We need a right-hand five-finger robot hand, about the size of a man's hand, for firms that run robot arms in parts stores and test labs. They own the machines and pay for every repair, so a knock mustn't mean a call-out. A fitter must be able to change one finger without soldering or disturbing the other fingers. It handles things made for people, indoors and dry, and should be soft where it grips. Each finger closes on its own. The thumb swings a quarter turn, from beside the palm to facing the fingers, and also bends. A finger should close in the air in under a second, and so should the thumb's swing.

Working grip is 4.4 N at the tip of a straight finger and 9.8 N on the thumb's pad, for a third of the time. When the emergency stop cuts the supply, the grip has to stay shut. It must then hold 8 kg on the pad of one straight finger, 10 kg on the pad of one shut finger, or a 30 kg case hung by its handle across the four shut fingers. A 50 N knock on a fingertip, from the side or the back, should do no harm. Keep it under 700 g, under 225 mm from arm plate to middle fingertip, and under 95 mm across the palm. Nothing may sit behind the plate. The plate has a hollow 42 mm pilot that takes four radial M3 screws at 90°, 4 mm above its face. Supply is 24 V at 2 A with RS485, on a four-pole M8 plug. The hand should come off with one hex key and go back at the same angle.

We'll make 500 a year. It's a premium product, but we're a precision machine shop: no tools that only pay off in tens of thousands. Two fitters build it by hand, so keep settings done by feel to a minimum.

# The design

## Holding is harder than gripping

The middle finger is the longest, so it sets the loads. One drive bends both its joints, and when the finger is straight the outer segment turns 2.08 times as fast as the inner one. A force on the pad, 6 mm short of the tip, therefore has a lever of 38 + 2.08 × 32.5 = 106 mm about the knuckle. Eight kilograms there ask for 78 N × 0.106 m = 8.3 N m. Gripping with 4.4 N at the very tip needs only 4.4 × 0.120 = 0.53 N m.

No motor that fits will hold fifteen times its working torque, least of all with the supply cut. The transmission must lock itself, and the structure is sized for holding.

## Six drives, all in the hand

Tendons from motors in the forearm are ruled out, since nothing may sit behind the plate. A motor for each of the eleven joints doesn't fit either. The smallest gearmotor is 28 mm long and its thrust bearing 3.5 mm. In the longest inner segment, 38 mm between joints, that leaves 6.5 mm for both joint lugs and a nut.

So each finger has one motor in the palm and a linkage to its outer joint. The thumb has two, one to swing and one to bend.

## Screw, nut and crossed links

A worm wheel at the knuckle would also lock. One of the size that fits the thumb, module 0.5 with 36 teeth, sees 282 MPa in a tooth at 2.1 N m; at 8.3 N m that becomes about 1,110 MPa, too much for bronze. A lead screw spreads the load over about eight turns of thread.

The screw is 4 mm stainless 303 with a 0.7 mm lead. Its bronze nut slides about 18 mm in the knuckle bracket and pulls the inner segment shut through a short link. The link's pin sits 7.5 mm off the screw's axis, so a winged tail in a T-slot keeps the nut from tipping.

Index, middle and ring finger have a 12 mm, 12:1 gearmotor. It gives 2.7 mN m × 12 × 0.85 = 27.5 mN m. With a screw efficiency of 0.26 and a guide of 0.88, the nut pulls 2π × 27.5 × 0.26 × 0.88 / 0.7 = 56 N. On an arm of 10.6 mm that is 0.59 N m. The little finger has a 10 mm motor at 16:1. A 12 mm one there would run about 0.5 mm into the frame's leg.

Under 8 kg the nut is pulled with 78 × 106 / 10.6 = 780 N. A thrust ball bearing, 5 × 10 × 4, takes this at the screw's head. The motor shaft's tang floats in a slot and passes on torque only.

Two links, side by side, cross the inner segment from back to palm and curl the outer one. Ten kilograms on a shut finger pull them with 98 × 37.5 / 5.57 = 660 N. Each is 2.6 × 1.2 mm at its waist: 330 / 3.12 = 106 MPa, about half the yield of 304 sheet.

## Letting a knock through

The pull link's pin lies in a curved slot in the inner segment. A knock from behind folds the finger by up to 28° along it, and a torsion spring at the middle joint straightens it again. The nut never moves, so no position is lost.

The thumb's swing needs its own relief. At its widest the thumb's pad is 54 mm from the swing axis, where 50 N makes 2.7 N m. The worm wheel therefore drives through a greased cone, pressed by three disc springs with 530 N. It slips at friction × 530 × (3.76 / 0.164 + 6) mm, which is 1.2 to 2.1 N m for friction of 0.08 to 0.14. The springs' nut seats on a shoulder, so the slip torque doesn't depend on the fitter. A magnet on the shaft side of the clutch gives the thumb's true angle after a slip.

## The thumb's two drives

For the swing, a 10 mm motor lies across the heel of the hand and gives 1.7 mN m × 43 × 0.75 × 36 × 0.33 = 0.65 N m through the worm. That stays below the clutch's slip.

For bending, the same size of motor at 31:1 sits inside the thumb and turns a 3 × 0.6 mm screw. Its nut pushes 102 N on an arm of at least 9.7 mm: 0.99 N m, or 10.8 N on the pad at a coupled lever of 92 mm.

## Frame, castings and skin

The palm frame is milled from 7075 plate. Two legs, 2.6 × 14.5 mm, run down between the motors to the wrist. With 8 kg on the middle finger they carry 78 × 160 / 182 mm³ = 69 MPa at the foot. Brackets and pull links are 7075 as well.

The finger segments are sculpted and come in six shapes, 500 to 1,000 of each a year. Die-casting tools won't pay at that number, and milling the curved outsides from solid takes long. They are investment cast in A356, with pivots reamed and joint faces milled afterwards.

The back cover and palm shell are moulded in PC-ABS. The heel shell reaches round the hand's widest line, where no mould would open, so it is printed in PA12. A 1.3 mm silicone glove covers the palm, and silicone pads are moulded onto the fingertips.

## Wrist

A cup stays on the arm's pilot. A two-piece ring with 20° flanks draws the hand onto it with two M2.5 screws, and a key on flats sets the angle. The M8 connector sits inside the cup.

## Supply and leads

The board lies under the back cover. It makes 12 V for six motor bridges and limits each motor's current. Every gearmotor has its own six-wire lead to its own socket. Only the thumb's lead flexes; it passes close to both thumb axes and is tied on either side of the swing.

## Building it and changing a finger

Each finger is built on the bench as a unit and screwed to the frame from behind. The thumb's swing unit follows, then wrist spigot, thumb, board, shells, cover, glove and boot.

To change a finger, the fitter takes the hand off the arm, pulls off boot and glove and removes cover, board, palm shell and two bracket screws: thirteen screws besides the ring's two. The finger then slides up and out, clear of the thumb's root. The board has to come off because it hides a screw of every finger.

## Check

- **Length, palm, mass:** met. 201 mm of the 225 allowed, about 85 mm of 95 over the glove's ribs, and about 580 g of 700 by adding up the pieces. No piece lies behind the plate.
- **Speed:** met on the sums. A finger takes 17.9 / 0.7 = 25.6 screw turns at 30.6 a second, 0.84 s, or about 0.9 s with the start; the thumb's quarter turn takes 9 worm turns at 11.6 a second, 0.78 s, plus the start. Both have to be timed on the first hand.
- **Grip:** not shown yet. The middle finger gives 4.8 N at the tip after the spring's share, and the thumb 10.8 N on its pad. The finger has only 9% to spare at its rated torque, though its current limit allows about 7.9 N. Both forces rest on assumed friction and must be measured, together with motor heat at one third duty. If they fall short, the working current must rise as far as that heat allows.
- **Grip with the supply cut:** to be tested. The lead angles are 3.6° at the finger screws, 4.2° at the thumb's screw and 4.1° at its worm, against friction angles of 8 to 10° in the drive sums. The lowest friction assumed for the greased clutch, 0.08, would give only 4.6°, so both locking and creep under vibration need a trial. So that no load drops even there, the finger screws have M4's standard 0.7 mm lead, as 0.9 mm would give 4.8°. Worm and wheel have module 0.5 and 36 teeth, as module 0.6 with 30 would give 4.9°. At the clutch's highest slip torque a tooth sees 282 MPa, to be checked against the bronze's yield.
- **8 and 10 kg on one finger:** to be tested. The bearing is rated for 830 N at rest and sees 780 N, a margin of only 6%. The root of the nut's tail sees an estimated 250 MPa, which also has to be compared with the bronze's yield.
- **30 kg on four fingers:** strong enough on the sums, with the hand pointing down and the load shared evenly. Each nut holds 73.5 × 19 / 9.8 = 143 N, and one finger alone would hold 570 N, against the bearing's 830 N. Whether the case stays up without supply depends on the locking trial.
- **50 N knock:** to be tested. The estimate for the outer segment's lug under a side knock is 66 MPa, against a yield of 185. From the back, once the fold is used up, the screw's head presses on the motor adapter with 490 N, or 13 MPa in its thread.
- **24 V, 2 A:** met on the sums. Five motors at their limits would take 3.85 A × 12 V = 46 W before converter losses, or 51 W at 90% efficiency. The controller therefore holds their joint draw to 3 A, which slows a hard squeeze but not the working grip, at 3 × 0.52 + 2 × 0.45 = 2.5 A. Even at 85% efficiency 3 A is 42 W from the supply, which leaves 6 W for the electronics and the diode against reversed poles.
- **Finger change, arm mounting, one hex key:** met, except for the fit on the arm. The other fingers stay in place, though their leads are unplugged to take the board off. The cup has a 42 mm bore and four M3 threads at 90°, 4 mm up. The bore still needs a tolerance to slide over the pilot, and the threads must become clearance holes if the pilot itself is threaded.
- **Separate fingers, the thumb's quarter turn, RS485 on an M8 plug:** met.
- **Few settings by feel:** met. Clutch and finger drives seat on shoulders. The bearing retainers of both thumb drives are run home to a set torque, then backed off a fifth of a turn, which gives an end play of 0.5 / 5 = 0.1 mm. They are 2.6 mm long, so that the bending drive's then stays 0.2 mm clear of its motor; at 2.8 mm it would touch.
- **Soft where it grips:** partly met. Fingertips, the thumb's pad and base, and the palm are silicone, but the inner finger segments and the middle of the thumb are bare metal. Silicone sleeves must cover both; their room beside the links and in the shut hand has to be worked out.
- **Indoor use:** met. The joints are open and the hand isn't waterproof.
- **Cost and tooling:** not costed. The pieces must be priced and the moulds shown to pay at 500 a year. The moulds of cover and palm shell have steep shut-off faces, which will wear and need exchangeable inserts.

Some weak spots stay open. The bracket's wall beside the motor adapter's thread is 0.75 mm; its stress from tightening and from a knock must be worked out. The knuckle pins' press fit can be as light as 0.002 mm; as a lost pin would drop the load, they are also bonded with retaining compound, only on the end that goes in last, so that none reaches the bush and locks the knuckle. A worn fingertip pad means a new outer segment, unless the pad is made exchangeable. The thumb may swing only while the grip is unloaded. The buyer has still to be asked about both.

Open points, not yet in the model that follows:

- **Holds up release:** silicone sleeves; the wrist cup's bore tolerance and screw holes, to suit the arm's pilot.

design.py (build123d, millimetres) builds the pieces and their assembly, and ends with product, the parts list, where each made piece names the folder of its shop programs. Its other words: bodies: what moves as one, the first standing still; joins: how the copies of a body hold; joints: a tree, each at 0 in the pose drawn; after: joints that move first; flexible: thin and springy; stops: copies that meet at the end of a range; loops: pins that close a linkage; couples: gears, screws, belts and cables; springs: their two ends; order: each copy with the way it comes from, and how far; show: about six seconds of the product at work; stands: false if it is held, hung or bolted down; mounted: what a wall, door or bench holds; along: threaded on before the wire is fixed; carries: the load of its use; yearly: how many are made in a year; spec: the ratings, loads, sizes and flows of such a product; drives: what moves each axis; tools: tool points with their payload; harnesses: wires and cables with their ends, holds and runs, cut to length. Part 1 of 3:

FILE: design.py
"""Five-finger robot hand, right: six drives, eleven joints. The back of the hand faces -y, the thumb stands at -x."""
import math
from bisect import bisect
from dataclasses import dataclass
from functools import cache
from itertools import accumulate

from build123d import *


# ---- Pins and fits. Points with two numbers are (y, z) in the frame of their finger or thumb.
LINK_PIN, PIVOT_PIN, PIN_PLAY, PRESS, SLIDES = 2, 2.5, 0.04, 0.01, 0.02
RUNS, GRIPS, PIVOT_GRIPS = LINK_PIN + PIN_PLAY, LINK_PIN - PRESS, PIVOT_PIN - PRESS  # reamed holes for the m6 pins
RIVET_D, RIVET_END, RIVET_HEAD = 3, 2.2, (3, 0.4)
BUSH_D, LINK_BUSH_D, SHORT_BUSH, BOND_GAP = 3.5, 4, 3.3, 0.03
# Pin, seat, length, oversize. Bushes that cheeks shut in are bonded with retaining compound, which leaves their thin eyes without hoop stress.
BUSHES = {"Pivot bush": (PIVOT_PIN, BUSH_D, 7.85, -BOND_GAP), "Short bush": (PIVOT_PIN, BUSH_D, SHORT_BUSH, 0.025),
          "Link bush": (RIVET_D, LINK_BUSH_D, 3.65, -BOND_GAP)}  # their ends stand proud and take the side load
CHANNEL, NECK, FORK = 8, 7.7, 10.6  # inside a segment, over what runs in it, over its lugs
TONGUE, THIN_LINK, THICK_LINK, LINK_SLOT = 3.5, 1.2, 2, 2.2
LINK_EYE, BASE_EYE, LARGE_EYE, LINK_WAIST, LINK_GAP = 2.1, 2.3, 2.4, 2.6, 3.8
HUB_W = 7.5  # the pull link's hub
HEAD_D, HEAD_HEIGHT = 4, 1.4

# ---- Fingers: x across, y toward the palm, z to the tip, origin on the knuckle
FINGERS = {  # knuckle, splay, roll, proximal size, distal size
    "index": ((-29.7, -3.5, 120.8), -3, -3, "Medium", "Long"),
    "middle": ((-8.8, -3.5, 123.7), -1, 0, "Long", "Long"),
    "ring": ((12.3, -3.5, 120), 2, 3, "Medium", "Medium"),
    "little": ((32, -1.5, 115.6), 5, 11, "Short", "Short"),
}
MIDDLE_JOINT = {"Long": (4, 38), "Medium": (3.5, 33), "Short": (3, 29)}
DISTAL_LENGTH, DISTAL_LEAN = {"Long": 43.5, "Medium": 40.5, "Short": 29}, 25
DISTAL_WIDTH = {"Long": 1, "Medium": 1, "Short": 0.92}
KNUCKLE_RANGE = 78
CRANK, CRANK_ANGLE, FOLD_ANGLE = 14, 28, 28  # the pull link's pin and its fold-away slot
ANCHOR, CURL = (-4, 6.5), (7.3, 1.8)  # coupling link: on the knuckle, and from the middle joint
# 8 kg on a straight finger's pad, or 10 kg on a shut one's, pull the links with 430 to 660 N: 73 MPa across the cast eye.
# A side blow of 50 N on the tip gives 66 MPa across a distal lug. The casting yields at 185 MPa.
ANCHOR_R, CURL_R, DISTAL_LUG_R = 3, 3.3, 3.5
HEEL, LUG_R, WINDOW_W, WINDOW_TOP = 3.5, 2.9, 6.6, 15.4
CAST_STOCK, JOINT_LAND = 0.45, 2  # the side faces of the joints are cast proud and milled
BAND, SPRING_SLOT, NECK_BACK = (4.5, 7.3), 5.2, -3.8
# 19 N mm open and 44 shut, where the finger weighs 10: 610 to 1420 MPa, 61% of the peened wire's strength
WIRE, COIL_R, COIL_TURNS, COIL_LENGTH, LEG, LEG_ANGLES, PRELOAD = 0.7, 3.55, 6, 4.25, 8.5, (10, 11.2), 60
ARBOR = (5.8, 4.9)  # carries the coil
KEY_D, KEY_COUNT, KEY_RISE = 2, 4, 1.3  # holes in the rib, through which a pad is moulded

# ---- Drives. Lengths count from a gearmotor's face.
GEARMOTORS = {"Finger gearmotor": (12, 33), "Little gearmotor": (10, 28), "Thumb gearmotor": (10, 28), "Rotation gearmotor": (10, 28)}
NOSE_D, NOSE_LENGTH, NOSE_PILOT, FINE_PITCH = 5, 2.5, (6, 0.6), 0.5  # the fingers' gearmotors have a threaded nose
PILOT_D, PILOT_FLAT, SET_SCREW_AT = 10, 0.3, 2  # the thumb's two are held by their front flange
SHAFT_D, TANG, TANG_SLOT = 2.5, (1, 1.6), (1.1, 1.8, 3.8)  # the shaft's tang floats in a slot and passes on torque only
THRUST = {"Finger": (5, 10, 4), "Thumb": (3, 8, 3.5)}  # thrust ball bearings F5-10M and F3-8M: bore, outside, height; they bear 830 and 590 N at rest
ADAPTER_D, ADAPTER_FLOOR, SCREW_HEAD, HEAD_END, END_PLAY = THRUST["Finger"][1], 2.6, 8, 6, 0.1
ADAPTER_THREAD_D, ADAPTER_THREAD, ADAPTER_FLANGE, ADAPTER_FLATS = ADAPTER_D + FINE_PITCH, (2.8, 4.8), (11.8, 1.5), 11  # the flange's diameter and thickness
FINE_RELIEF = 0.7  # what a relief takes off a fine thread's diameter
RETAINER_D, RETAINER_THREAD, RETAINER_LENGTH, SLOTTED_END = 9, 1.9, 2.6, 0.3
THRUST_BORE, COLLAR_D, COLLAR_T = RETAINER_D - FINE_PITCH, 5.4, 1

# ---- Finger drive, along z
BRACKET_W, BRACKET_BACK, BRACKET_FRONT, BRACKET_END = 12, -6, 8.4, -44.5
MOTOR_FACE = BRACKET_END - ADAPTER_FLANGE[1]
SCREW_D, SCREW_LEAD = 4, 0.7  # a lead angle of 3.6 degrees locks itself, even at a friction of 0.08
GUIDE_W, GUIDE_FLOOR, GUIDE_BOTTOM, GUIDE_TOP = 7.4, -3.1, -34.6, -8.7
NUT_TOP, NUT_LENGTH, NUT_PIN = -9.2, 5.6, (7.5, -12)
TRACK_W, TRACK, TRACK_TOP, TAIL_END, WING, NUT_PLAY = 9.4, (5.8, 7.3), -22, -25.3, 2.3, 0.04  # the T-slot and the winged tail that keep a nut from tipping
BRACKET_SCREWS, TAIL_STEP, TRACK_MOUTH = (-13, -30), 0.6, -42.6

# ---- Thumb root: z is the axis of rotation, y points to the middle of the hand, x to its back
ROOT_AT, ROOT_TILT, TURN_RANGE = (-20, 22.8, 45.7), 15, 90
BASE_PIVOT, BASE_ANCHOR, YOKE_BOTTOM, YOKE_SHOULDER, YOKE_TOP = (-12.6, 4.7), (-4.5, 11), 1.6, 8.8, 13.3
YOKE_W, YOKE_FRONT, YOKE_BACK, YOKE_SLIT, YOKE_SCREW, PEG_D = 10, -7.5, 7.5, 0.8, (3.6, 5), 4
PEG_HEAD, PEG_SEAT = 5.4, 9.4  # the head of the cuff's peg, and the shoulder in the yoke behind which it buttons
BLADE, POST_D, POST_TOP, POST_END, POST_HEX, POST_FILLET = 6, 6, 7.9, -12.9, 5, 0.5
ROOT_BEARING, BEARING_FIT = (8, 10.3, 16, 4), 0.005  # open 688: bore, over the inner ring, outside, width; it bears 590 N at rest
DECK_TOP, DECK_BOTTOM, DECK_R, DECK_HOLE, STOP_R, STOP_TOP = 1, -13.8, 9.3, 14.4, (8.3, 10.2), 3.4
MODULE, WHEEL_TEETH, WHEEL_WIDTH, WHEEL_R, WHEEL_PLAY, WORM_PITCH_D, WORM_LENGTH, BACKLASH = 0.5, 36, 4.8, 9.6, 0.3, 7, 7, 0.08
# The wheel drives through a cone. The clutch sleeve seats on the shaft's shoulder and so squeezes three disc springs in series by 0.75: 530 N, however hard it is tightened.
# Greased, the cone slips at 1.2 to 2.1 N m (friction 0.08 to 0.14), and still at 1.04 when it has bedded in by 0.02 a side. The most is 282 MPa in a tooth and 235 N on the worm.
CONE_TAPER, CLUTCH_PLATE, CLUTCH_RECESS, STUD_D = 1 / 3, (12.2, 0.8), 12.6, 4  # the plate's diameter and thickness
DISC_SPRING, DISC_COUNT = (6.2, 12, 0.6, 0.1), 3  # bore, outside, thickness, dish as fitted
SLEEVE_FLANGE, SLEEVE_SLOT, MAGNET = 0.6, 1.5, (5, 1)
SENSOR_ENDS, SENSOR_W, SENSOR_T = (-3.6, 9.4), 7.6, 0.8  # the angle sensor's board, along x
GUARD_PLAY, GUARD_FLANK, GUARD_END, GUARD_SEAT, GUARD_SCREWS = 0.1, 6.1, 9.6, 1, [(7.7, -7), (7.7, 7)]
WORM_X, WORM_Z, WORM_FACE, WORM_SHOULDER = (MODULE * WHEEL_TEETH + WORM_PITCH_D) / 2, -6.3, 13.3, 4.9
HOUSING_R, HOUSING_MOUTH, ROOT_FOOT, FOOT_BACK, FOOT_T = 6.1, 18.5, (4.3, 15.5), -7.2, 4
LEAD_ANGLE, FLANK = math.degrees(math.atan(MODULE / WORM_PITCH_D)), math.tan(math.radians(20))
MOUND_R, MOUND_BOTTOM, CUFF_TOP = 12.3, -17.8, 16.5
VISOR, SKIN_GAP = (8.2, 16.4), 0.5  # half width and radius of the cuff's visor about the base pivot; air between boot and cuff
MOUND_FOLDS = [((9.8, -3.5, -7.2), 12.2), ((6.5, 4.5, -0.5), 14.5)]  # centre and radius of the swellings that lead it into the heel and the palm

# ---- Thumb: z to the tip, y toward the fingers, origin on the base pivot
THUMB_ANGLE, THUMB_RANGE = 27, (-8, 27)
THUMB_AXIS, THUMB_R, THUMB_END, RIDGE, THUMB_FACE = -7.5, 6.25, 53, 3.8, 24.7
SEAT_START, SEAT_STOCK = 30.5, 0.25  # the frame is milled where the sleeve sits
THUMB_SCREW_D, THUMB_LEAD, THUMB_SCREW_TIP, THUMB_STROKE = 3, 0.6, 46.8, (-1.8, 5.5)
PLUNGER_D, PLUNGER_BOTTOM, PLUNGER_PIN, PLUNGER_EAR, EAR_W = 6, 38, (-7.5, 52), (-1.8, 40.3), 4
TIP_PIVOT, TIP_PIN, TIP_BASE, TIP_ROOF, STOP_SCREW, STOP_SCREW_D = (1.3, 59), (-9, 58.5), 55.6, 62.2, (0.9, 54.6), 1.6
SLEEVE_START, SLEEVE_W, SLEEVE_RIDGE, SIDE_SCREW, BOOT_MOUTH, BOOT_STRETCH = 32, 15.4, (5.1, 5), (-4, 40), 34, 0.45
BOOT_LIP, SLEEVE_EDGE, FRAME_COLLAR = 1, 0.5, (-4.4, 54.6)  # the collar's front and top, where the frame stands out of the sleeve
GRIP_FIRST, GRIP_STEP, GRIP_COUNT, GRIP_CENTRE, GRIP_R, GRIP_DEPTH = 8, 12, 6, (-8, 65), 2.5, 0.25  # flutes across the thumb's pad, in degrees about that centre
# Rows: z, x from, x to, y from, y to, fullness behind, fullness in front, y of the widest line, depth of the knuckle valleys
TIP_ROWS = [(z, -w, w, a, b, n, n, (a + b) / 2, 0) for z, w, a, b, n in [
    (55, 7.2, -12.3, 5.5, 3.2), (62, 7.5, -11.5, 5.6, 3), (68, 7.4, -10.4, 4.8, 2.6), (74, 6.7, -9.6, 2.9, 2.3),
    (79, 5.2, -9, -0.2, 2.1), (82, 3.2, -8.5, -3.3, 2), (83.2, 0.9, -7.3, -5.7, 2)]]
BOOT_ROWS = [(z, -w, w, a, b, n, n, (a + b) / 2, 0) for z, w, a, b, n in [
    (-11.5, 3, -10.5, -4, 2), (-9.5, 6.5, -13.5, 0, 2), (-5.5, 9, -16.2, 5, 2.2), (2, 10.3, -17.4, 11.5, 2.5),
    (11, 10.2, -17, 14.4, 2.7), (22, 9.7, -16.4, 10.4, 2.7), (BOOT_MOUTH, 9, -16.2, 6.2, 2.7)]]

# ---- Palm, in the product's frame
PALM_ROWS = [
    (28, -24.5, 24.5, -24.5, 24.5, 2, 2, 0, 0), (32, -27.6, 25.2, -24.2, 23, 2.3, 2.35, -1, 0), (36, -33, 28.7, -23.9, 21.5, 2.6, 2.8, -1.7, 0),
    (42, -37.1, 34.9, -23.5, 19.5, 3, 3.2, -2, 0), (50, -38.8, 38.2, -23, 17.5, 3.4, 3.3, -2, 0), (65, -40.2, 40.8, -22, 15.5, 3.5, 3.5, -2, 0),
    (90, -41.3, 41.8, -20.6, 14.5, 3.5, 3.6, -2, 0), (108, -40.8, 42.3, -19.4, 14.5, 3.5, 3.6, -2, 0),
    (119, -40.2, 42.3, -18.4, 14.5, 3.5, 3.6, -2, 1.2), (134, -40.2, 42.3, -18.4, 14.5, 3.5, 3.6, -2, 1.2)]
VALLEYS, VALLEY_W = (-20.5, 1.5, 23), 6
SCALLOP = [(-44, 119), (-40, 125.5), (-36, 128.6), (-30, 129.3), (-22.5, 127.6), (-9, 131.5), (2.5, 128.2), (11.5, 128.7), (25, 124),
           (35.5, 123.8), (42, 120), (45, 116)]  # (x, z) of the knuckle line, at y = RIM_Y
RIM, RIM_Y, RIM_SLOPE, SEAM = 2, -17, 14, 0.15
COVER_EDGE = [(-30, 42.5), (-19.5, 43.7, 8), (-13.5, 51.5, 14), (-13, 82, 18), (-3, 97, 3), (-3, 140)]
COVER_WALL, GLOVE_WALL, SHELL_WALL, DRAFT = 1.6, 1.3, 1.5, 1.5
HOOD, HOOD_SLOPE = [(-44, 98), (-29.5, 104), (-9, 106.5), (12, 103.3), (28, 99.6), (45, 99)], 3  # (x, z) of the palm's upper edge at y = 0, just under the shut fingers
HOOD_NOTCH = [(6.4, 8.8), (4.1, 8.8), (4, 10.2), (1.4, 11.9)]  # half of the way through it for a bracket, its nut and the pull link
BEAD, BEAD_LIP = 1.3, 1.6  # the glove's edge hooks over the shells and lies under the cover
SHELL_EDGE, SHELL_RIB_END, SHELL_BOTTOM, SHELL_SEAT, ROOT_WINDOW = -1.6, -4.2, 32, 9, (-4, 68)
SHELL_RIBS = [(-36, 72), (-36.6, 84), (34.6, 54), (36.6, 69), (37.3, 84)]  # (x, z) of the inner edges of the ribs that back the flanks
FLANK_TOP, FLANK_FRONT, HEEL_SCREWS, HEEL_SEAT = 91, 3.5, [(-14.5, 32.3), (14.5, 32.3)], -14.3
RIB_COUNT, RIB_FIRST, RIB_PITCH, RIB_HEIGHT, RIB_R, RIB_Y = 10, 46, 4.25, 1.6, 11, -3
CORNER_RIBS, CORNER_RIB_AT, CORNER_RIB_R = (85.5, 89.5, 93.5), (-31.3, 4), 9.8  # on the palm's corner under the index finger
BUTTON_AT, BUTTON, BUTTON_FACE, BUTTON_FLANGE = (1.5, 101.3), (7.1, 9.7), -20.9, 1.2
DIMPLES, DIMPLE_DEPTH = [(-31, 114), (-9, 117.5), (12, 116), (32.5, 110.5)], 0.45
PLATE_BACK, PLATE_FRONT, PLATE_BOTTOM, PLATE_SIDES, PLATE_STEP = -12.5, -3, 80, (-33.3, 37.5), (26.6, -10)
LEGS, LEG_W, LEG_FRONT, FOOT_TOP, FOOT_FRONT = (-17.4, 18.4), 2.6, 2, 34.5, 9
GUSSET_START, GUSSET_FRONT, BOSS_FRONT = 54, -10, -8
BOARD_Y, BOARD_Z, BOARD_T, BOARD_W, BOARD_H = -13.5, 46, 1, 61, 67.5
BOARD_SCREWS = [(LEGS[0], 58), (LEGS[1], 55.3), (-19, 98), (21, 98)]  # (x, z)
COVER_SCREWS, COVER_BOSS = [(-18.3, 84), (19.5, 84), (-19, 110), (21.5, 107)], -9.5
SHELL_SCREWS = [(-18.5, 92.5), (1.4, 92.5), (19.9, 92.5)]
SPIGOT_SCREWS, SPIGOT_DOWEL = [(-9, -9), (9, -9), (-12, 5.5), (12, 5.5)], (16, -3)  # (x, y)
ROOT_SCREWS, ROOT_DOWELS = [(-7.7, 2), (-13, -4.7)], [(-13.4, 0.8), (-7, -4.7)]

# ---- Wrist
CUP_R, CUP_BORE, CUP_HEIGHT, CUP_HOLES_Z = 24.5, 21, 15, 4
RING_R, RING_CONE, RING_TOP, RING_SPLIT, RING_TURN = 27, 22.7, 28, 0.5, -40  # the halves meet behind the hand and are drawn up over a gap at the palm
FLANGE_Z, FLANGE_R, WRIST_NECK, PILOT_R, SPIGOT_TOP = 20, 20, 17.7, 17, 29.4
CLAMP_SCREW_X, CLAMP_SEAT = 23.3, 2.5
KEY_ANGLE, KEY_W, KEY_T, KEY_FLAT = -168, 10, 4, 17.9

X, Y, Z = Vector(1, 0, 0), Vector(0, 1, 0), Vector(0, 0, 1)
CUT, KEEP = Mode.SUBTRACT, Mode.INTERSECT
COARSE = {1.6: 0.35, 2: 0.4, 2.5: 0.45, 3: 0.5, 4: 0.7}
KNUCKLES = {name: Pos(at) * Rot(Y=splay) * Rot(Z=roll) for name, (at, splay, roll, *_) in FINGERS.items()}
ROOT = Pos(ROOT_AT) * Rot(X=-ROOT_TILT) * Rot(Z=-90)
THUMB = ROOT * Pos(0, *BASE_PIVOT) * Rot(X=THUMB_ANGLE)


# ======== Sketches and features

def plus(a, b):
    return a[0] + b[0], a[1] + b[1]


def point(frame, *p):
    return (frame * Pos(*p)).position


def way(frame, v):
    return point(frame, v) - frame.position


def toward(at, z_dir, x_dir=None):
    return Location(Plane(at, x_dir=x_dir, z_dir=z_dir))


def outline(corners):
    """A polygon; a third number rounds that corner."""
    with BuildSketch() as sketch:
        with BuildLine():
            Polyline([c[:2] for c in corners], close=True)
        make_face()
        for u, v, radius in (c for c in corners if len(c) == 3):
            fillet(sketch.vertices().sort_by_distance((u, v, 0))[0], radius)
    return sketch.sketch


def oblong(u0, u1, v0, v1, radius=0):
    return outline([(*c, radius) if radius else c for c in ((u0, v0), (u1, v0), (u1, v1), (u0, v1))])


def mirrored(half):
    return outline(half + [(-c[0], *c[1:]) for c in half[::-1]])


def discs(r, *centres):
    with BuildSketch() as sketch:
        with Locations(*centres):
            Circle(r)
    return sketch.sketch


def prism(sketch, axis, start, end, mode=Mode.ADD):
    """Extrudes a sketch of (y, z) along X, of (x, z) along Y, or of (x, y) along Z."""
    plane = {Axis.X: Plane.YZ.offset(start), Axis.Y: Plane.XZ.offset(-start), Axis.Z: Plane.XY.offset(start)}[axis]
    return extrude(plane * sketch, end - start, dir=axis.direction, mode=mode)


def across(sketch, width, mode=Mode.ADD):
    return prism(sketch, Axis.X, -width / 2, width / 2, mode)


def turned(profile, mode=Mode.ADD):
    """Revolves (r, z) corners about Z."""
    return revolve(Plane.XZ * outline(profile), Axis.Z, mode=mode)


def stepped(start, steps, edge=0.15):
    """The (r, z) profile of a shaft from its (diameter, end) steps, chamfered at both ends."""
    profile, z = [], start
    for d, end in steps:
        profile, z = profile + [(d / 2, z), (d / 2, end)], end
    (r0, _), (r1, _) = profile[0], profile[-1]
    return [(0, start), (r0 - edge, start), (r0, start + edge), *profile[1:-1], (r1, z - edge), (r1 - edge, z), (0, z)]


@dataclass
class Bore:
    """A hole from its mouth inward. tap: length of thread; sink: diameter of a countersink or lead-in; flat: no drill point; lead: a nut's pitch."""
    at: tuple
    along: Vector
    d: float
    depth: float
    tap: float = 0
    ream: bool = False
    sink: float = 0
    flat: bool = False
    lead: float = 0

    @property
    def pitch(self):
        return self.lead or COARSE.get(self.d, FINE_PITCH)

    @property
    def core(self):
        return self.d - self.pitch if self.tap else self.d


def drilled(bores):
    for b in bores:
        r, core = b.d / 2, b.core / 2
        mouth = [(b.sink / 2, 0), (r, b.sink / 2 - r)] if b.sink else [(r, 0)]
        thread = [(r, b.tap), (core, b.tap)] if b.tap else []
        profile = [(0, 0), *mouth, *thread, (core, b.depth), (0, b.depth + (0 if b.flat else core * math.tan(math.radians(20))))]
        add(toward(b.at, b.along) * turned(profile, Mode.PRIVATE), mode=CUT)


def cross_hole(at, d, width):
    """A reamed pin hole along x, right through that width."""
    return Bore((width / 2, *at), -X, d, width + 1, ream=True, sink=d + 0.3)


# ======== Sculpted bodies

def section(z, x0, x1, y0, y1, behind, front, mid, valley, count=12):
    """Two superelliptic halves that meet at the widest line."""
    centre, half, edges = (x0 + x1) / 2, (x1 - x0) / 2, []
    for high, power, dip in ((y0 - mid, behind, valley), (y1 - mid, front, 0)):
        lean, fine = math.tan(math.radians(DRAFT)) * abs(high), []
        for k in range(401):
            cos, sin = polar(1, k * 180 / 400)
            rise = abs(sin) ** (2 / power) if 0 < k < 400 else 0
            x = centre + (half - lean * rise) * math.copysign(abs(cos) ** (2 / power), cos)
            fine.append((x, mid + rise * (high + dip * sum(math.exp(-((x - v) / VALLEY_W) ** 2) for v in VALLEYS)), z))
        run = [0, *accumulate(map(math.dist, fine, fine[1:]))]
        spots = [(bisect(run, s := run[-1] * k / count) - 1, s) for k in range(1, count)]
        inner = [Vector(fine[i]) + (Vector(fine[i + 1]) - fine[i]) * ((s - run[i]) / (run[i + 1] - run[i])) for i, s in spots]
        ends = [Vector(-lean, side * high, 0).normalized() * (run[-1] / count) for side in (1, -1)]
        edges.append(Edge.make_spline([Vector(fine[0]), *inner, Vector(fine[-1])], ends, parameters=list(range(count + 1)), scale=False))
    return Wire(edges)


def even(rows, count=24):
    """Rows at even steps, on curves through the given ones that never overshoot them."""
    steps = [math.hypot(b[0] - a[0], max(abs(v - u) for u, v in zip(a[1:5], b[1:5]))) for a, b in zip(rows, rows[1:])]
    rates = [[(v - u) / h for u, v in zip(a, b)] for a, b, h in zip(rows, rows[1:], steps)]
    slopes = [rates[0], *([2 * p * q / (p + q) if p * q > 0 else 0 for p, q in zip(a, b)] for a, b in zip(rates, rates[1:])), rates[-1]]
    for i in range(count):
        s, k = i * sum(steps) / (count - 1), 0
        while k < len(steps) - 1 and s > steps[k]:
            s, k = s - steps[k], k + 1
        t, h = s / steps[k], steps[k]
        yield [(1 + 2 * t) * (1 - t) ** 2 * a + t * (1 - t) ** 2 * h * p + t * t * (3 - 2 * t) * b + t * t * (t - 1) * h * q
               for a, b, p, q in zip(rows[k], rows[k + 1], slopes[k], slopes[k + 1])]


def body(rows, count=12):
    return Solid.make_loft([section(*row, count) for row in even(rows)])


def inset(rows, wall):
    """The rows of the surface that lies one wall further in."""
    out = []
    for k, row in enumerate(rows):
        a, b = rows[max(k - 1, 0)], rows[min(k + 1, len(rows) - 1)]
        out.append((row[0], *(row[i] + wall * math.hypot(1, (b[i] - a[i]) / (b[0] - a[0])) * (1 if i % 2 else -1) for i in range(1, 5)), *row[5:]))
    return out


@cache
def palm(wall=0):
    return body(inset(PALM_ROWS, wall), 26)


@cache
def proximal_body(size):
    """Broad at the knuckle, waisted, with a shoulder under the middle joint."""
    y, z = MIDDLE_JOINT[size]
    rows = [(-5, 7.5, -8.6), (6, 7.5, -8.4), (0.58 * z, 6.5, -6.4), (z - 7, 6.9, y - 7.8), (z - 4.6, 6.8, y - 7.5), (z - 3, 5.9, y - 7.1), (z - 2.2, 4.9, y - 6.6)]
    return body([(h, -w, w, back, 22, 3.2, 2.8, y * h / z, 0) for h, w, back in rows])


@cache
def distal_body(size):
    """Metal and pad as one form, with a fixed bend where a third joint would be."""
    length, slim = DISTAL_LENGTH[size], DISTAL_WIDTH[size]
    bend, crown = 0.57 * length, 0.083 * length
    rows = [(0, 7.1, -7, 8, 3), (0.33 * bend, 6.8, -7 - 0.33 * crown, 6.8, 2.9), (0.68 * bend, 6.3, -7 - 0.7 * crown, 7.8 - crown, 2.7),
            (bend, 6.1, -7 - crown, 6.4 - crown, 2.5), (0.72 * length, 5.8, -5.6 - crown, 3, 2.3)]
    for drop in (6, 4, 2.4, 1.2, 0.4, 0.05):
        full, middle = math.sqrt(1 - (1 - drop / 6.5) ** 2), -0.25 * drop
        rows.append((length - drop, 5.4 * full, middle - 4.9 * full, middle + 4.9 * full, 2.1))
    return body([(z, -slim * w, slim * w, a, b, n, n, (a + b) / 2, 0) for z, w, a, b, n in rows]).rotate(Axis.X, -DISTAL_LEAN)


@cache
def tip_body():
    smooth = body(TIP_ROWS)
    with BuildPart() as part:
        add(smooth)
        for k in range(GRIP_COUNT):
            ray = Axis((0.1, *GRIP_CENTRE), (0, *polar(1, GRIP_FIRST + k * GRIP_STEP)))
            at, normal = max(smooth.find_intersection_points(ray), key=lambda hit: hit[0].Y)
            across(discs(GRIP_R, tuple(at + normal * (GRIP_R - GRIP_DEPTH))[1:]), 20, CUT)
    return part.part


def capsule(r, bottom, top):
    """The thumb root's outline about its axis."""
    return [(0, bottom), (r, bottom, r - 6), (r, top, r - 1), (0, top)]


def mound(grow):
    """The ball of the thumb, over the rotation drive."""
    with BuildPart() as part:
        turned(capsule(MOUND_R + grow, MOUND_BOTTOM - grow, CUFF_TOP + grow))
        for centre, r in MOUND_FOLDS:
            with Locations(Pos(centre) * Rot(Y=90)):
                Sphere(r + grow)
    return part.part


# ======== Finger pieces

PULL_PIN = polar(CRANK, CRANK_ANGLE)


def channel_floor(size, z):
    """y of the inside of a proximal segment's back, on which the spring's leg bears."""
    return MIDDLE_JOINT[size][0] - 4.1 + 0.18 * (z - MIDDLE_JOINT[size][1])


def fold_slot():
    with BuildSketch() as sketch:
        with BuildLine(mode=Mode.PRIVATE):
            arc = CenterArc((0, 0), CRANK, CRANK_ANGLE, FOLD_ANGLE)
        SlotArc(arc, LINK_PIN + 0.1)
    return sketch.sketch


def proximal_bores(size):
    return [Bore((8, 0, 0), -X, PIVOT_GRIPS, 16.5, ream=True), cross_hole(MIDDLE_JOINT[size], PIVOT_PIN, FORK)]


def proximal_casting(size, stock=0):
    """stock: on the channel's faces at both joints."""
    y, z = MIDDLE_JOINT[size]
    with BuildPart() as part:
        add(proximal_body(size))
        across(outline([(BRACKET_BACK, -HEEL), (1, -HEEL, HEEL), (16, 5.4, LUG_R), (12.3, 14.5, 12), (y + 5.2, z - 9.5, 14), (y + LUG_R + 0.3, z), (-10, z), (-10, 7)]), 20, KEEP)
        across(discs(LUG_R, (y, z)) + oblong(y - LUG_R, y + LUG_R, z - 6, z), FORK)
        across(outline([(channel_floor(size, -6), -6), (20, -6), (20, z + 4), (channel_floor(size, z + 4), z + 4)]), CHANNEL, CUT)
        prism(mirrored([(CHANNEL / 2, -6), (CHANNEL / 2, 9), (WINDOW_W / 2, 12), (WINDOW_W / 2, WINDOW_TOP, 0.8)]), Axis.Y, -10, 0, CUT)
        for side in (-1, 1) if stock else ():
            cheek = max((face for face in part.faces().filter_by(Plane.YZ) if abs(face.center().X - side * CHANNEL / 2) < 0.01), key=lambda face: face.area)
            for land in cheek - Pos(Z=z / 2) * Box(20, 60, z - 2 * JOINT_LAND, mode=Mode.PRIVATE):
                extrude(land, stock, dir=X * -side)
    return part.part


def make_proximal(size):
    with BuildPart() as part:
        add(proximal_casting(size))
        across(fold_slot(), 20, CUT)
        drilled(proximal_bores(size))
    return part.part


def nail_line(size):
    """Where the metal back of a distal segment meets its pad, from the band to the tip."""
    length = DISTAL_LENGTH[size]
    y, z = polar(length, 90 - DISTAL_LEAN)
    return [(1.6, BAND[1]), (0.13 * y, 0.44 * z), (0.33 * y, 0.64 * z), (y - 4.6, z - 5), (y - 2.2, z + 0.6), (y - 2.2, z + 3)]


def distal_eye():
    (y, z), r = CURL, CURL_R
    return discs(r, CURL) + oblong(y - r, y, z - r, BAND[0])


def distal_rib(size):
    """The eye for the coupling links runs on to the fingertip as a rib that keys the pad."""
    waist, bend, tip = nail_line(size)[1:4]
    return distal_eye() + outline([(CURL[0], BAND[0]), plus(CURL, polar(CURL_R, 60)), (7.8, 7), plus(bend, (4.6, -1)), (*plus(tip, (4.2, -0.6)), 1.8), plus(tip, (0, 2)),
                                   plus(bend, (-1, 0)), plus(waist, (-1, 0)), (0, BAND[1] + 1), (0, BAND[0])])


def distal_neck():
    r = DISTAL_LUG_R
    return discs(r, (0, 0)) + outline([(-r, 0), (r, 0), (r, BAND[1] + 1), (NECK_BACK, BAND[1] + 1), (NECK_BACK, BAND[0] - 0.5)])


def key_holes(size):
    """Evenly spaced along the foot of the rib."""
    foot = Wire.make_polygon(nail_line(size)[:4], close=False)
    return [tuple(foot @ s + (foot % s).cross(Z) * KEY_RISE)[:2] for s in ((k + 0.75) / KEY_COUNT for k in range(KEY_COUNT))]


def distal_bores(size):
    leg = spring_path()[0]
    return [cross_hole((0, 0), BUSH_D, NECK), cross_hole(CURL, LINK_BUSH_D, TONGUE), *(Bore((TONGUE / 2, *at), -X, KEY_D, TONGUE + 0.3) for at in key_holes(size)),
            Bore(leg @ 0.6, -(leg % 0), WIRE + 0.2, 0.6 * LEG + 0.5)]


def distal_back(size):
    line = nail_line(size)
    return outline([(-15, BAND[1]), *line, (-15, line[-1][1])])


def distal_casting(size, stock=0):
    with BuildPart() as part:
        add(distal_body(size))
        across(distal_back(size), 20, KEEP)
        across(distal_neck(), NECK)
        across(distal_neck() & oblong(-5, 5, -5, BAND[0]), NECK + 2 * stock)
        across(oblong(-5, 5, -5, BAND[0]), SPRING_SLOT, CUT)
        across(distal_rib(size), TONGUE)
        across(distal_eye() & oblong(0, 15, -5, BAND[0]), TONGUE + 2 * stock)
    return part.part


def make_distal(size):
    with BuildPart() as part:
        add(distal_casting(size))
        drilled(distal_bores(size))
    return part.part


def make_pad(size):
    with BuildPart() as part:
        add(distal_body(size))
        across(oblong(-15, 30, BAND[0], 50) - distal_back(size), 20, KEEP)
        across(distal_neck(), NECK, CUT)
        across(distal_rib(size) - discs(KEY_D / 2, *key_holes(size)), TONGUE, CUT)
    return part.part


FINGER_SEAT = MOTOR_FACE + HEAD_END + THRUST["Finger"][2] - BRACKET_END
ADAPTER_TAP = MOTOR_FACE + ADAPTER_THREAD[1] + FINE_PITCH - BRACKET_END
BRACKET_BORES = [
    cross_hole((0, 0), BUSH_D, NECK), cross_hole(ANCHOR, LINK_BUSH_D, TONGUE),
    Bore((0, 0, BRACKET_END), Z, ADAPTER_D, FINGER_SEAT, ream=True, flat=True, sink=ADAPTER_THREAD_D + 0.1),
    Bore((0, 0, BRACKET_END), Z, ADAPTER_THREAD_D, ADAPTER_TAP + 0.1, tap=ADAPTER_TAP, flat=True),
    Bore((0, 0, BRACKET_END + FINGER_SEAT), Z, SCREW_D + 0.4, 2), Bore((0, 0, GUIDE_TOP), Z, BUSH_D, SHORT_BUSH + 0.8, ream=True),
    *(Bore((0, GUIDE_FLOOR, z), -Y, 2.5, 5, tap=4) for z in BRACKET_SCREWS)]
BRACKET_SLOPE = [(-2, -HEEL), (BRACKET_FRONT, -14.8)]


def make_knuckle_bracket():
    with BuildPart() as part:
        across(outline([(BRACKET_BACK, BRACKET_END), (BRACKET_FRONT, BRACKET_END), *BRACKET_SLOPE[::-1], (BRACKET_BACK, -HEEL)]), BRACKET_W)
        across(discs(LUG_R, (0, 0)) + outline([(BRACKET_BACK, -13), (5, -13), (5, -5, 2), (2.6, 1.1), (BRACKET_BACK, 1.1)]), NECK)
        across(discs(ANCHOR_R, ANCHOR) + outline([(BRACKET_BACK, 0), (2.4, 0), (2, 2), *(plus(ANCHOR, polar(ANCHOR_R, a)) for a in (50, 185)), (BRACKET_BACK, 1.1)]), TONGUE)
        prism(oblong(-GUIDE_W / 2, GUIDE_W / 2, GUIDE_BOTTOM, GUIDE_TOP, 1.3), Axis.Y, GUIDE_FLOOR, BRACKET_FRONT, CUT)
        prism(oblong(-GUIDE_W / 2, GUIDE_W / 2, GUIDE_BOTTOM - TAIL_STEP, GUIDE_TOP, 1.3), Axis.Y, TRACK[0] - TAIL_STEP, BRACKET_FRONT, CUT)
        prism(oblong(-GUIDE_W / 2, GUIDE_W / 2, BRACKET_END, TRACK_TOP), Axis.Y, TRACK[0], BRACKET_FRONT, CUT)
        prism(oblong(-TRACK_W / 2, TRACK_W / 2, BRACKET_END, TRACK_TOP) + discs(TRACK_W / 2, (0, TRACK_TOP)), Axis.Y, *TRACK, CUT)
        across(oblong(TRACK[1], BRACKET_FRONT, BRACKET_END, TRACK_MOUTH), BRACKET_W, CUT)  # the nut's wings enter here, beyond its stroke
        drilled(BRACKET_BORES)
    return part.part


NUT_W, WING_SPAN, NUT_FLOOR, NUT_RELIEF = GUIDE_W - 0.1, TRACK_W - 0.2, NUT_TOP - NUT_LENGTH - 0.2, 0.8
NUT_BORES = [Bore((0, 0, NUT_TOP), -Z, SCREW_D, NUT_LENGTH + 3.5, tap=NUT_LENGTH + 2, lead=SCREW_LEAD), cross_hole(NUT_PIN, RUNS, NUT_W)]


def make_slider_nut():
    """A pull of 780 N presses its wings into the T-slot with 430 N, and bends the root of its tail with 250 MPa."""
    back, front, bottom = GUIDE_FLOOR + NUT_PLAY, NUT_PIN[0] + 2.3, NUT_TOP - NUT_LENGTH
    under, over = TRACK[0] + 0.1, TRACK[1] - NUT_PLAY
    with BuildPart() as part:
        across(outline([(back, bottom), (under, bottom, 1.05), (under, TAIL_END), (over + TAIL_STEP, TAIL_END),
                        (front, NUT_FLOOR - 1, 2), (front, NUT_TOP, 2.2), (back, NUT_TOP)]), NUT_W)
        across(oblong(under, over, TAIL_END, TAIL_END + WING), WING_SPAN)
        prism(oblong(-LINK_SLOT / 2, LINK_SLOT / 2, 4, 13, 1), Axis.Z, NUT_FLOOR, NUT_TOP, CUT)
        for side in (-1, 1):  # relief for the round corners of the guide
            prism(oblong(side * (NUT_W / 2 - NUT_RELIEF), side * NUT_W, back, front), Axis.Z, NUT_TOP - NUT_RELIEF, NUT_TOP, CUT)
            prism(oblong(back - 2, TRACK[0] + 1.3, bottom - 2.4, bottom + NUT_RELIEF, 1.1), Axis.X, side * (NUT_W / 2 - NUT_RELIEF), side * NUT_W, CUT)
        drilled(NUT_BORES)
    return part.part


# Screws and worm stand on their gearmotor's face, z along its shaft. They slide through their bearings: nothing is pressed.
NEAR_JOURNAL, FAR_JOURNAL, THRUST_H = THRUST["Thumb"][0] - SLIDES, PIVOT_PIN - SLIDES, THRUST["Thumb"][2]
THUMB_RETAINER, WORM_RETAINER = SLOTTED_END, WORM_FACE - WORM_SHOULDER - THRUST_H - RETAINER_LENGTH
THUMB_COLLAR = THUMB_RETAINER + RETAINER_LENGTH + THRUST_H
THUMB_SEAT, WORM_SEAT = THUMB_COLLAR + COLLAR_T + THRUST_H, WORM_FACE + WORM_SHOULDER + THRUST_H
LEAD_THREAD, LEAD_RELIEF = (GUIDE_BOTTOM - MOTOR_FACE, GUIDE_TOP - MOTOR_FACE - 0.3), (2.8, 1.6)
THUMB_THREAD = (THUMB_SEAT - 0.5, THUMB_SCREW_TIP - THUMB_FACE)
WORM_THREAD = (WORM_FACE - WORM_LENGTH / 2, WORM_FACE + WORM_LENGTH / 2)
RACE_SEAT = THRUST["Finger"][0] - SLIDES
LEAD_SCREW = stepped(ADAPTER_FLOOR + END_PLAY, [(SCREW_HEAD - PIN_PLAY, HEAD_END), (RACE_SEAT, LEAD_THREAD[0] - LEAD_RELIEF[1]), (LEAD_RELIEF[0], LEAD_THREAD[0]),
                                                (SCREW_D, LEAD_THREAD[1]), (FAR_JOURNAL, LEAD_THREAD[1] + SHORT_BUSH)])
THUMB_SCREW = stepped(SLOTTED_END, [(NEAR_JOURNAL, THUMB_COLLAR), (COLLAR_D, THUMB_COLLAR + COLLAR_T), (NEAR_JOURNAL, THUMB_THREAD[0]), (THUMB_SCREW_D, THUMB_THREAD[1])])
WORM = stepped(SLOTTED_END, [(NEAR_JOURNAL, WORM_FACE - WORM_SHOULDER), (COLLAR_D, WORM_THREAD[0]), (WORM_PITCH_D + 2 * MODULE, WORM_THREAD[1]),
                             (COLLAR_D, WORM_FACE + WORM_SHOULDER), (NEAR_JOURNAL, WORM_SEAT - 0.3), (FAR_JOURNAL, WORM_SEAT + SHORT_BUSH - 0.2)])


def tang_slot(z):
    width, depth, length = TANG_SLOT
    with BuildSketch(mode=Mode.PRIVATE) as slot:
        SlotOverall(length, width)
    prism(slot.sketch, Axis.Z, z, z + depth, CUT)


def make_screw_shaft(profile):
    with BuildPart() as part:
        turned(profile)
        tang_slot(profile[0][1])
    return part.part


# The adapter is screwed onto its gearmotor, then into the bracket until its flange seats with 1 N m, twenty times the motor's torque. It centres motor and screw head.
# A load on the pad pulls the screw onto its bearing with up to 780 N. A blow of 50 N from behind pushes its head onto the adapter's floor with 490 N: 13 MPa in the thread.
ADAPTER = stepped(0, [ADAPTER_FLANGE, (ADAPTER_THREAD_D - FINE_RELIEF, ADAPTER_THREAD[0]), (ADAPTER_THREAD_D, ADAPTER_THREAD[1]), (ADAPTER_D - SLIDES, HEAD_END - 0.2)], 0.2)
ADAPTER_BORES = [Bore((0, 0, 0), Z, NOSE_PILOT[0], NOSE_PILOT[1] + 0.1, flat=True), Bore((0, 0, ADAPTER_FLOOR), -Z, NOSE_D, 5.5, tap=4),
                 Bore((0, 0, HEAD_END), -Z, SCREW_HEAD, HEAD_END - ADAPTER_FLOOR, flat=True)]


def make_adapter():
    with BuildPart() as part:
        turned(ADAPTER)
        across(oblong(-10, 10, 0, HEAD_END), ADAPTER_FLATS, KEEP)
        drilled(ADAPTER_BORES)
    return part.part


RETAINER = stepped(0, [(RETAINER_D, RETAINER_THREAD), (THRUST_BORE - SLIDES, RETAINER_LENGTH)])
RETAINER_BORE = Bore((0, 0, RETAINER_LENGTH), -Z, NEAR_JOURNAL + PIN_PLAY, RETAINER_LENGTH + 1.5, ream=True)
HEAD_SLOT, RETAINER_SLOT = (0.6, 0.6), (1, 0.5)  # width, depth


def driver_slot(z, width, depth):
    prism(oblong(-5, 5, -width / 2, width / 2), Axis.Z, z - depth, z + depth, CUT)


def make_retainer():
    with BuildPart() as part:
        turned(RETAINER)
        drilled([RETAINER_BORE])
        driver_slot(0, *RETAINER_SLOT)
    return part.part


def bush_profile(name):
    _, seat, length, oversize = BUSHES[name]
    return [(0, -length / 2), ((seat + oversize) / 2, -length / 2), *stepped(0, [(seat + oversize, length / 2)])[3:]]


def bush_bore(name):
    pin, _, length, oversize = BUSHES[name]
    return Bore((0, 0, length / 2), -Z, pin + PIN_PLAY + PRESS * (oversize > 0), length + 1, ream=True)  # a pressed bush closes in


def make_bush(name):
    with BuildPart() as part:
        turned(bush_profile(name))
        drilled([bush_bore(name)])
    return part.part


ARBOR_BORE = Bore((0, 0, ARBOR[1] / 2), -Z, BUSH_D + 0.1, ARBOR[1] + 1.5)


def make_arbor():
    with BuildPart() as part:
        Cylinder(ARBOR[0] / 2, ARBOR[1])
        drilled([ARBOR_BORE])
    return part.part


def rivet_profile(headed):
    """Its shoulders hold the two coupling links apart; its ends are spun over them."""
    (head, high), end, shoulder, face = RIVET_HEAD, RIVET_END - SLIDES, LINK_GAP / 2, LINK_GAP / 2 + THIN_LINK
    tip = [(end / 2, face), (head / 2, face), (head / 2, face + high)] if headed else [(end / 2, face + round(high * (head / end) ** 2, 2))]
    half = [(RIVET_D / 2, shoulder), (end / 2, shoulder), *tip, (0, tip[-1][1])]
    return [(r, -z) for r, z in half[::-1]] + half


def make_link_rivet(headed=True):
    with BuildPart() as part:
        turned(rivet_profile(headed))
    return part.part


PIN_R = (PIVOT_PIN - SLIDES) / 2
JOINT_PIN = [(0, -FORK), (PIN_R - 0.1, -FORK), (PIN_R, 0.1 - FORK), (PIN_R, 0), (HEAD_D / 2, 0), (HEAD_D / 2, HEAD_HEIGHT - 0.5), (HEAD_D / 2 - 0.5, HEAD_HEIGHT), (0, HEAD_HEIGHT)]
JOINT_PIN_BORE = Bore((0, 0, -FORK), Z, 1.6, 4.8, tap=3.7)


def make_joint_pin():
    with BuildPart() as part:
        turned(JOINT_PIN)
        drilled([JOINT_PIN_BORE])
        driver_slot(HEAD_HEIGHT, *HEAD_SLOT)
    return part.part


LINKS = {  # from, to, thickness, hole and radius of the two eyes
    **{f"{size} coupling link": (ANCHOR, plus(at, CURL), THIN_LINK, (RIVET_END, LARGE_EYE), (RIVET_END, LARGE_EYE)) for size, at in MIDDLE_JOINT.items()},
    "Pull link": (NUT_PIN, PULL_PIN, THICK_LINK, (GRIPS, LARGE_EYE), (GRIPS, LARGE_EYE)),
    "Thumb base link": (PLUNGER_EAR, tuple(point(THUMB.inverse() * ROOT, 0, *BASE_ANCHOR))[1:], THICK_LINK, (RUNS, BASE_EYE), (RUNS, BASE_EYE)),
    "Thumb tip link": (PLUNGER_PIN, TIP_PIN, THICK_LINK, (RUNS, LINK_EYE), (PIVOT_PIN + PIN_PLAY, LARGE_EYE)),
}


def link_length(name):
    return math.dist(*LINKS[name][:2])


def link_outline(name):
    length, eyes, w = link_length(name), LINKS[name][3:], LINK_WAIST / 2
    with BuildSketch() as sketch:
        add(oblong(0, length, -w, w))
        for x, (_, r) in zip((0, length), eyes):
            with Locations((x, 0)):
                Circle(r)
        fillet([v for edge in sketch.edges().filter_by(GeomType.LINE) for v in edge.vertices()], 1.5)
    return sketch.sketch


def link_bores(name, hub=0):
    thickness, *eyes = LINKS[name][2:]
    return [Bore((x, 0, t / 2), -Z, d, t + 1, ream=True, sink=(d + 0.4) * (d == GRIPS))
            for x, t, (d, _) in zip((0, link_length(name)), (thickness, hub or thickness), eyes)]


def make_link(name):
    with BuildPart() as part:
        extrude(link_outline(name), LINKS[name][2] / 2, both=True)
        drilled(link_bores(name))
    return part.part


def make_pull_link():
    """Its hub fills the proximal segment's channel, so that the pull pin is sheared, not bent."""
    with BuildPart() as part:
        extrude(link_outline("Pull link"), THICK_LINK / 2, both=True)
        extrude(discs(LARGE_EYE, (link_length("Pull link"), 0)), HUB_W / 2, both=True)
        drilled(link_bores("Pull link", HUB_W))
    return part.part


SPRING_TURNS = COIL_TURNS - (LEG_ANGLES[1] - LEG_ANGLES[0]) / 360


def spring_path():
    """One leg stands in the distal segment, the other bears on the proximal one. Bending the finger winds the coil up."""
    start = Plane((COIL_LENGTH / 2, 0, 0), x_dir=(0, *polar(1, 180 - LEG_ANGLES[0])), z_dir=-X)
    coil = start * Edge.make_helix(COIL_LENGTH / SPRING_TURNS, COIL_LENGTH, COIL_R, lefthand=True)
    return [Edge.make_line(coil @ 0 + (0, *polar(LEG, 90 - LEG_ANGLES[0])), coil @ 0), coil, Edge.make_line(coil @ 1, coil @ 1 + (0, *polar(LEG, -90 - LEG_ANGLES[1])))]

def make_spring():
    upper, coil, lower = spring_path()
    halves = [coil.trim(k / (2 * COIL_TURNS), (k + 1) / (2 * COIL_TURNS)) for k in range(2 * COIL_TURNS)]
    with BuildPart() as part:
        with BuildSketch(Plane(upper @ 0, z_dir=upper % 0)):
            Circle(WIRE / 2)
        sweep(path=Wire([upper, *halves, lower]))
    return part.part


# ======== Thumb pieces

def thumb_section(grow=0):
    """Round about the drive, with a ridge for the base link."""
    r = THUMB_R + grow
    ridge = mirrored([(r, THUMB_AXIS), (r, -2.2 + grow / 2, 1.5 + grow), (NECK / 2 + grow, 0.2 + grow / 2, 4.2), (NECK / 2 + grow, RIDGE + grow, 1.6 + grow)])
    return ridge + (discs(r, (0, THUMB_AXIS)) & oblong(-r, r, THUMB_AXIS - r, THUMB_AXIS))


def sleeve_section(grow=0):
    side, ridge, top = (size + grow for size in (SLEEVE_W / 2, *SLEEVE_RIDGE))
    return mirrored([(side, -15 - grow, 7.2 + grow), (side, -1 + grow / 2, 3), (ridge, 1.4 + grow / 2, 3.2), (ridge, top, 2 + grow)])


def thumb_extrusion():
    r = THUMB_R + SEAT_STOCK
    return mirrored([(r, THUMB_AXIS), (r, RIDGE + SEAT_STOCK, 2)]) + (discs(r, (0, THUMB_AXIS)) & oblong(-r, r, THUMB_AXIS - r, THUMB_AXIS))


def drive_bores(face, along, pilot, retainer, seat):
    """In one line: the gearmotor's seat before its face, and behind it the room of the thrust bearings with the retainer's thread."""
    tap = retainer + RETAINER_THREAD + 0.3
    return [Bore(Vector(face) - along * pilot, along, PILOT_D, pilot, ream=True, flat=True, sink=PILOT_D + 0.6),
            Bore(face, along, THRUST_BORE, seat, ream=True, flat=True), Bore(face, along, RETAINER_D, tap + 0.1, tap=tap, flat=True)]


RIDGE_SLOT, BLADE_SLOT, GUIDE_START = EAR_W + 0.2, BLADE + 0.3, THUMB_FACE + THUMB_SEAT
FRAME_SLOTS = [(RIDGE_SLOT, -6, 64, -0.5), (BLADE_SLOT, -6, 4.6, -3.8), (RIDGE_SLOT, 26.5, 64, -2.5), (RIDGE_SLOT, GUIDE_START - 0.6, 64, -6)]  # width, from z, to z, floor y
THUMB_FRAME_BORES = [
    *drive_bores((0, THUMB_AXIS, THUMB_FACE), Z, THUMB_FACE + LUG_R, THUMB_RETAINER, THUMB_SEAT),
    Bore((0, THUMB_AXIS, GUIDE_START), Z, PLUNGER_D, FRAME_COLLAR[1] - GUIDE_START + 1, ream=True),
    Bore((0, FRAME_SLOTS[0][3], THUMB_FACE - SET_SCREW_AT), -Y, 2, 4, tap=3.2), *(Bore((side * THUMB_R, *SIDE_SCREW), X * -side, 2, 5.8, tap=5) for side in (-1, 1)),
    Bore((NECK / 2, *STOP_SCREW), -X, STOP_SCREW_D + 0.1, 2.5, sink=3.2), Bore((-NECK / 2, *STOP_SCREW), X, STOP_SCREW_D, 3.4, tap=2.6),
    cross_hole((0, 0), BUSH_D, 2 * (THUMB_R + SEAT_STOCK)), cross_hole(TIP_PIVOT, BUSH_D, NECK)]


def make_thumb_frame():
    lug, front = RIDGE - TIP_PIVOT[0], RIDGE + SEAT_STOCK
    with BuildPart() as part:
        prism(thumb_extrusion(), Axis.Z, -3, SEAT_START)
        prism(thumb_section(), Axis.Z, SEAT_START, TIP_PIVOT[1] + 3)
        across(outline([(-15, 0), (-LUG_R, 0), (-LUG_R, -LUG_R, 2.8), (front, -LUG_R, 3.8), (front, THUMB_END), (RIDGE, THUMB_END), (RIDGE, TIP_PIVOT[1] + lug, lug - 0.1),
                        (TIP_PIVOT[0] - lug, TIP_PIVOT[1] + lug, lug - 0.1), (TIP_PIVOT[0] - lug, THUMB_END, 1.5), (FRAME_COLLAR[0], THUMB_END, 1.5), FRAME_COLLAR,
                        (-15, FRAME_COLLAR[1])]), 20, KEEP)
        for side in (-1, 1):
            prism(oblong(side * NECK / 2, side * 8, -15, 5), Axis.Z, THUMB_END, 65, CUT)
        for width, start, end, floor in FRAME_SLOTS:
            prism(oblong(-width / 2, width / 2, start, end, 1.5), Axis.Y, floor, 5, CUT)
        drilled(THUMB_FRAME_BORES)
    return part.part


SLEEVE_PLAY, SLEEVE_SEAM = 0.06, (0.5, 0.25)  # a side; width and depth of the line along the ridge
SLEEVE_BORES = [Bore((side * SLEEVE_W / 2, *SIDE_SCREW), X * -side, 2.2, 2, sink=4) for side in (-1, 1)]


def sleeve_outline():
    (width, depth), top = SLEEVE_SEAM, SLEEVE_RIDGE[1]
    return sleeve_section() - outline([(0, top - depth), (width, top + depth), (-width, top + depth)])


def make_thumb_sleeve():
    with BuildPart() as part:
        prism(sleeve_section(), Axis.Z, SLEEVE_START, THUMB_END)
        chamfer(part.edges().group_by(Axis.Z)[-1], SLEEVE_EDGE)
        prism(sleeve_outline() - thumb_section(SLEEVE_PLAY), Axis.Z, SLEEVE_START, THUMB_END, KEEP)
        drilled(SLEEVE_BORES)
    return part.part


PLUNGER_TOP, PLUNGER_FLOOR, EAR_ROOF = PLUNGER_PIN[1] + 2.2, PLUNGER_PIN[1] - 2.6, PLUNGER_EAR[1] + 2.8
EAR_TOP = STOP_SCREW[1] - STOP_SCREW_D / 2 - THUMB_STROKE[1]  # meets the stop screw at the end of the stroke
EAR_RELIEFS = [(side * 2.95, THUMB_AXIS + 2.6) for side in (-1, 1)]  # clear the edges of the frame's slot
PLUNGER_BORES = [Bore((0, THUMB_AXIS, PLUNGER_BOTTOM), Z, THUMB_SCREW_D, 12, tap=11, lead=THUMB_LEAD), cross_hole(PLUNGER_EAR, GRIPS, EAR_W),
                 Bore((PLUNGER_D / 2, *PLUNGER_PIN), -X, GRIPS, PLUNGER_D + 1, ream=True)]


def make_thumb_nut():
    with BuildPart() as part:
        prism(discs((PLUNGER_D - 0.06) / 2, (0, THUMB_AXIS)), Axis.Z, PLUNGER_BOTTOM, PLUNGER_TOP)
        prism(oblong(-EAR_W / 2, EAR_W / 2, THUMB_AXIS, STOP_SCREW[0] + 0.6), Axis.Z, PLUNGER_BOTTOM, EAR_TOP)
        prism(discs(1.3, *EAR_RELIEFS), Axis.Z, PLUNGER_BOTTOM, EAR_TOP, CUT)
        prism(oblong(-LINK_SLOT / 2, LINK_SLOT / 2, PLUNGER_EAR[0] - 3.3, 3, 1), Axis.Z, PLUNGER_BOTTOM, EAR_ROOF, CUT)
        across(oblong(-12, 0, PLUNGER_FLOOR, PLUNGER_TOP), LINK_SLOT, CUT)
        drilled(PLUNGER_BORES)
    return part.part


TIP_KEY_HOLES = [(-0.4, 66.2), (-2.9, 69), (-3.6, 72.2), (-4.5, 75.6)]
TIP_BORES = [cross_hole(TIP_PIVOT, PIVOT_PIN, FORK), cross_hole(TIP_PIN, PIVOT_PIN, FORK), *(Bore((TONGUE / 2, *at), -X, KEY_D, TONGUE + 0.3) for at in TIP_KEY_HOLES)]


def tip_pad_side():
    return outline([(8, 63.2), (-4, 63.9, 4.5), (-5.6, 74, 20), (-7.8, 85), (8, 85)])


def tip_rib():
    return outline([(-7, 63), (2.5, 63), (1.2, 71.5, 4), (-4.5, 79, 2), (-7, 79)])


def tip_form():
    """Metal and pad as one form."""
    with BuildPart() as part:
        add(tip_body())
        split(bisect_by=Plane.XY.offset(TIP_BASE))
        for y, z in (TIP_PIVOT, TIP_PIN):  # seats for the pins' heads
            for side in (-1, 1):
                prism(oblong(y - 3.1, y + 3.1, z - 8, z + 3.1, 3), Axis.X, side * FORK / 2, side * 10, CUT)
    return part.part


def tip_blank():
    with BuildPart() as part:
        add(tip_form())
        across(tip_pad_side(), 20, CUT)
        across(tip_rib(), TONGUE)
    return part.part


def make_thumb_tip():
    with BuildPart() as part:
        add(tip_blank())
        across(oblong(-15, 8, TIP_BASE, TIP_ROOF), CHANNEL, CUT)
        drilled(TIP_BORES)
    return part.part


def make_thumb_pad():
    with BuildPart() as part:
        add(tip_body())
        across(tip_pad_side(), 20, KEEP)
        across(tip_rib() - discs(KEY_D / 2, *TIP_KEY_HOLES), TONGUE, CUT)
    return part.part


YOKE_TIE, YOKE_SEAT, YOKE_HEAD = (-5.2, 5.2), 1.6, 3.4  # the bridge for the tie of the thumb's lead, the depth of the screw's seat, y of the upper part's back
ANCHOR_FLOOR = BASE_ANCHOR[1] - BASE_EYE - 0.3
YOKE_BORES = [Bore((0, 0, YOKE_BOTTOM), Z, POST_D, PEG_SEAT - YOKE_BOTTOM, ream=True, flat=True, sink=POST_D + 2 * POST_FILLET + 0.2), Bore((0, 0, YOKE_TOP), -Z, PEG_D, 6),
              Bore((YOKE_W / 2, *YOKE_SCREW), -X, 2.5, 6.6, tap=5.6),
              *(Bore((-YOKE_W / 2, *YOKE_SCREW), X, d, depth, flat=True) for d, depth in ((4.8, YOKE_SEAT), (2.6, YOKE_W / 2))),
              cross_hole(BASE_PIVOT, PIVOT_GRIPS, BLADE), cross_hole(BASE_ANCHOR, GRIPS, NECK),
              *(Bore((YOKE_W / 2, *plus(YOKE_TIE, (0, side * 1.5))), -X, 1.8, YOKE_W + 0.5) for side in (-1, 1))]


def make_yoke():
    """Clamped on the shaft's post. The clamp screw lies in a notch of the post, which clocks the thumb and keeps it on."""
    y, z = BASE_PIVOT
    with BuildPart() as part:
        across(oblong(YOKE_FRONT, YOKE_BACK, YOKE_BOTTOM, YOKE_SHOULDER), YOKE_W)
        across(outline([(YOKE_FRONT, YOKE_SHOULDER), (YOKE_BACK, YOKE_SHOULDER), (YOKE_HEAD, YOKE_TOP), (YOKE_FRONT, YOKE_TOP, 2.8)]), NECK)
        across(discs(2.4, BASE_PIVOT) + outline([(y, z - 2.4), (YOKE_FRONT, YOKE_BOTTOM), (YOKE_FRONT, z + 2.8), (y, z + 2.4)]), BLADE)
        prism(oblong(-LINK_SLOT / 2, LINK_SLOT / 2, -8, 0), Axis.Z, ANCHOR_FLOOR, YOKE_TOP, CUT)
        across(oblong(0, YOKE_BACK, YOKE_BOTTOM, YOKE_TOP), YOKE_SLIT, CUT)
        drilled(YOKE_BORES)
    return part.part


WHEEL_BOTTOM, WHEEL_TOP, LOWER_BEARING = WORM_Z - WHEEL_WIDTH / 2, WORM_Z + WHEEL_WIDTH / 2, DECK_BOTTOM + ROOT_BEARING[3]
ROOT_JOURNAL, ROOT_SHOULDER, POST_SEAT = ROOT_BEARING[0] + BEARING_FIT, ROOT_BEARING[1] - 0.5, POST_D - 0.01
SLEEVE_SEAT, SLEEVE_END, DISC_HEIGHT = LOWER_BEARING + 0.1, DECK_BOTTOM - SLEEVE_FLANGE, sum(DISC_SPRING[2:])
CLUTCH_FACE = SLEEVE_SEAT + DISC_COUNT * DISC_HEIGHT + CLUTCH_PLATE[1]
CONE_END, STUD_THREAD = CLUTCH_FACE + 0.3, (POST_END, SLEEVE_SEAT - 1.3)
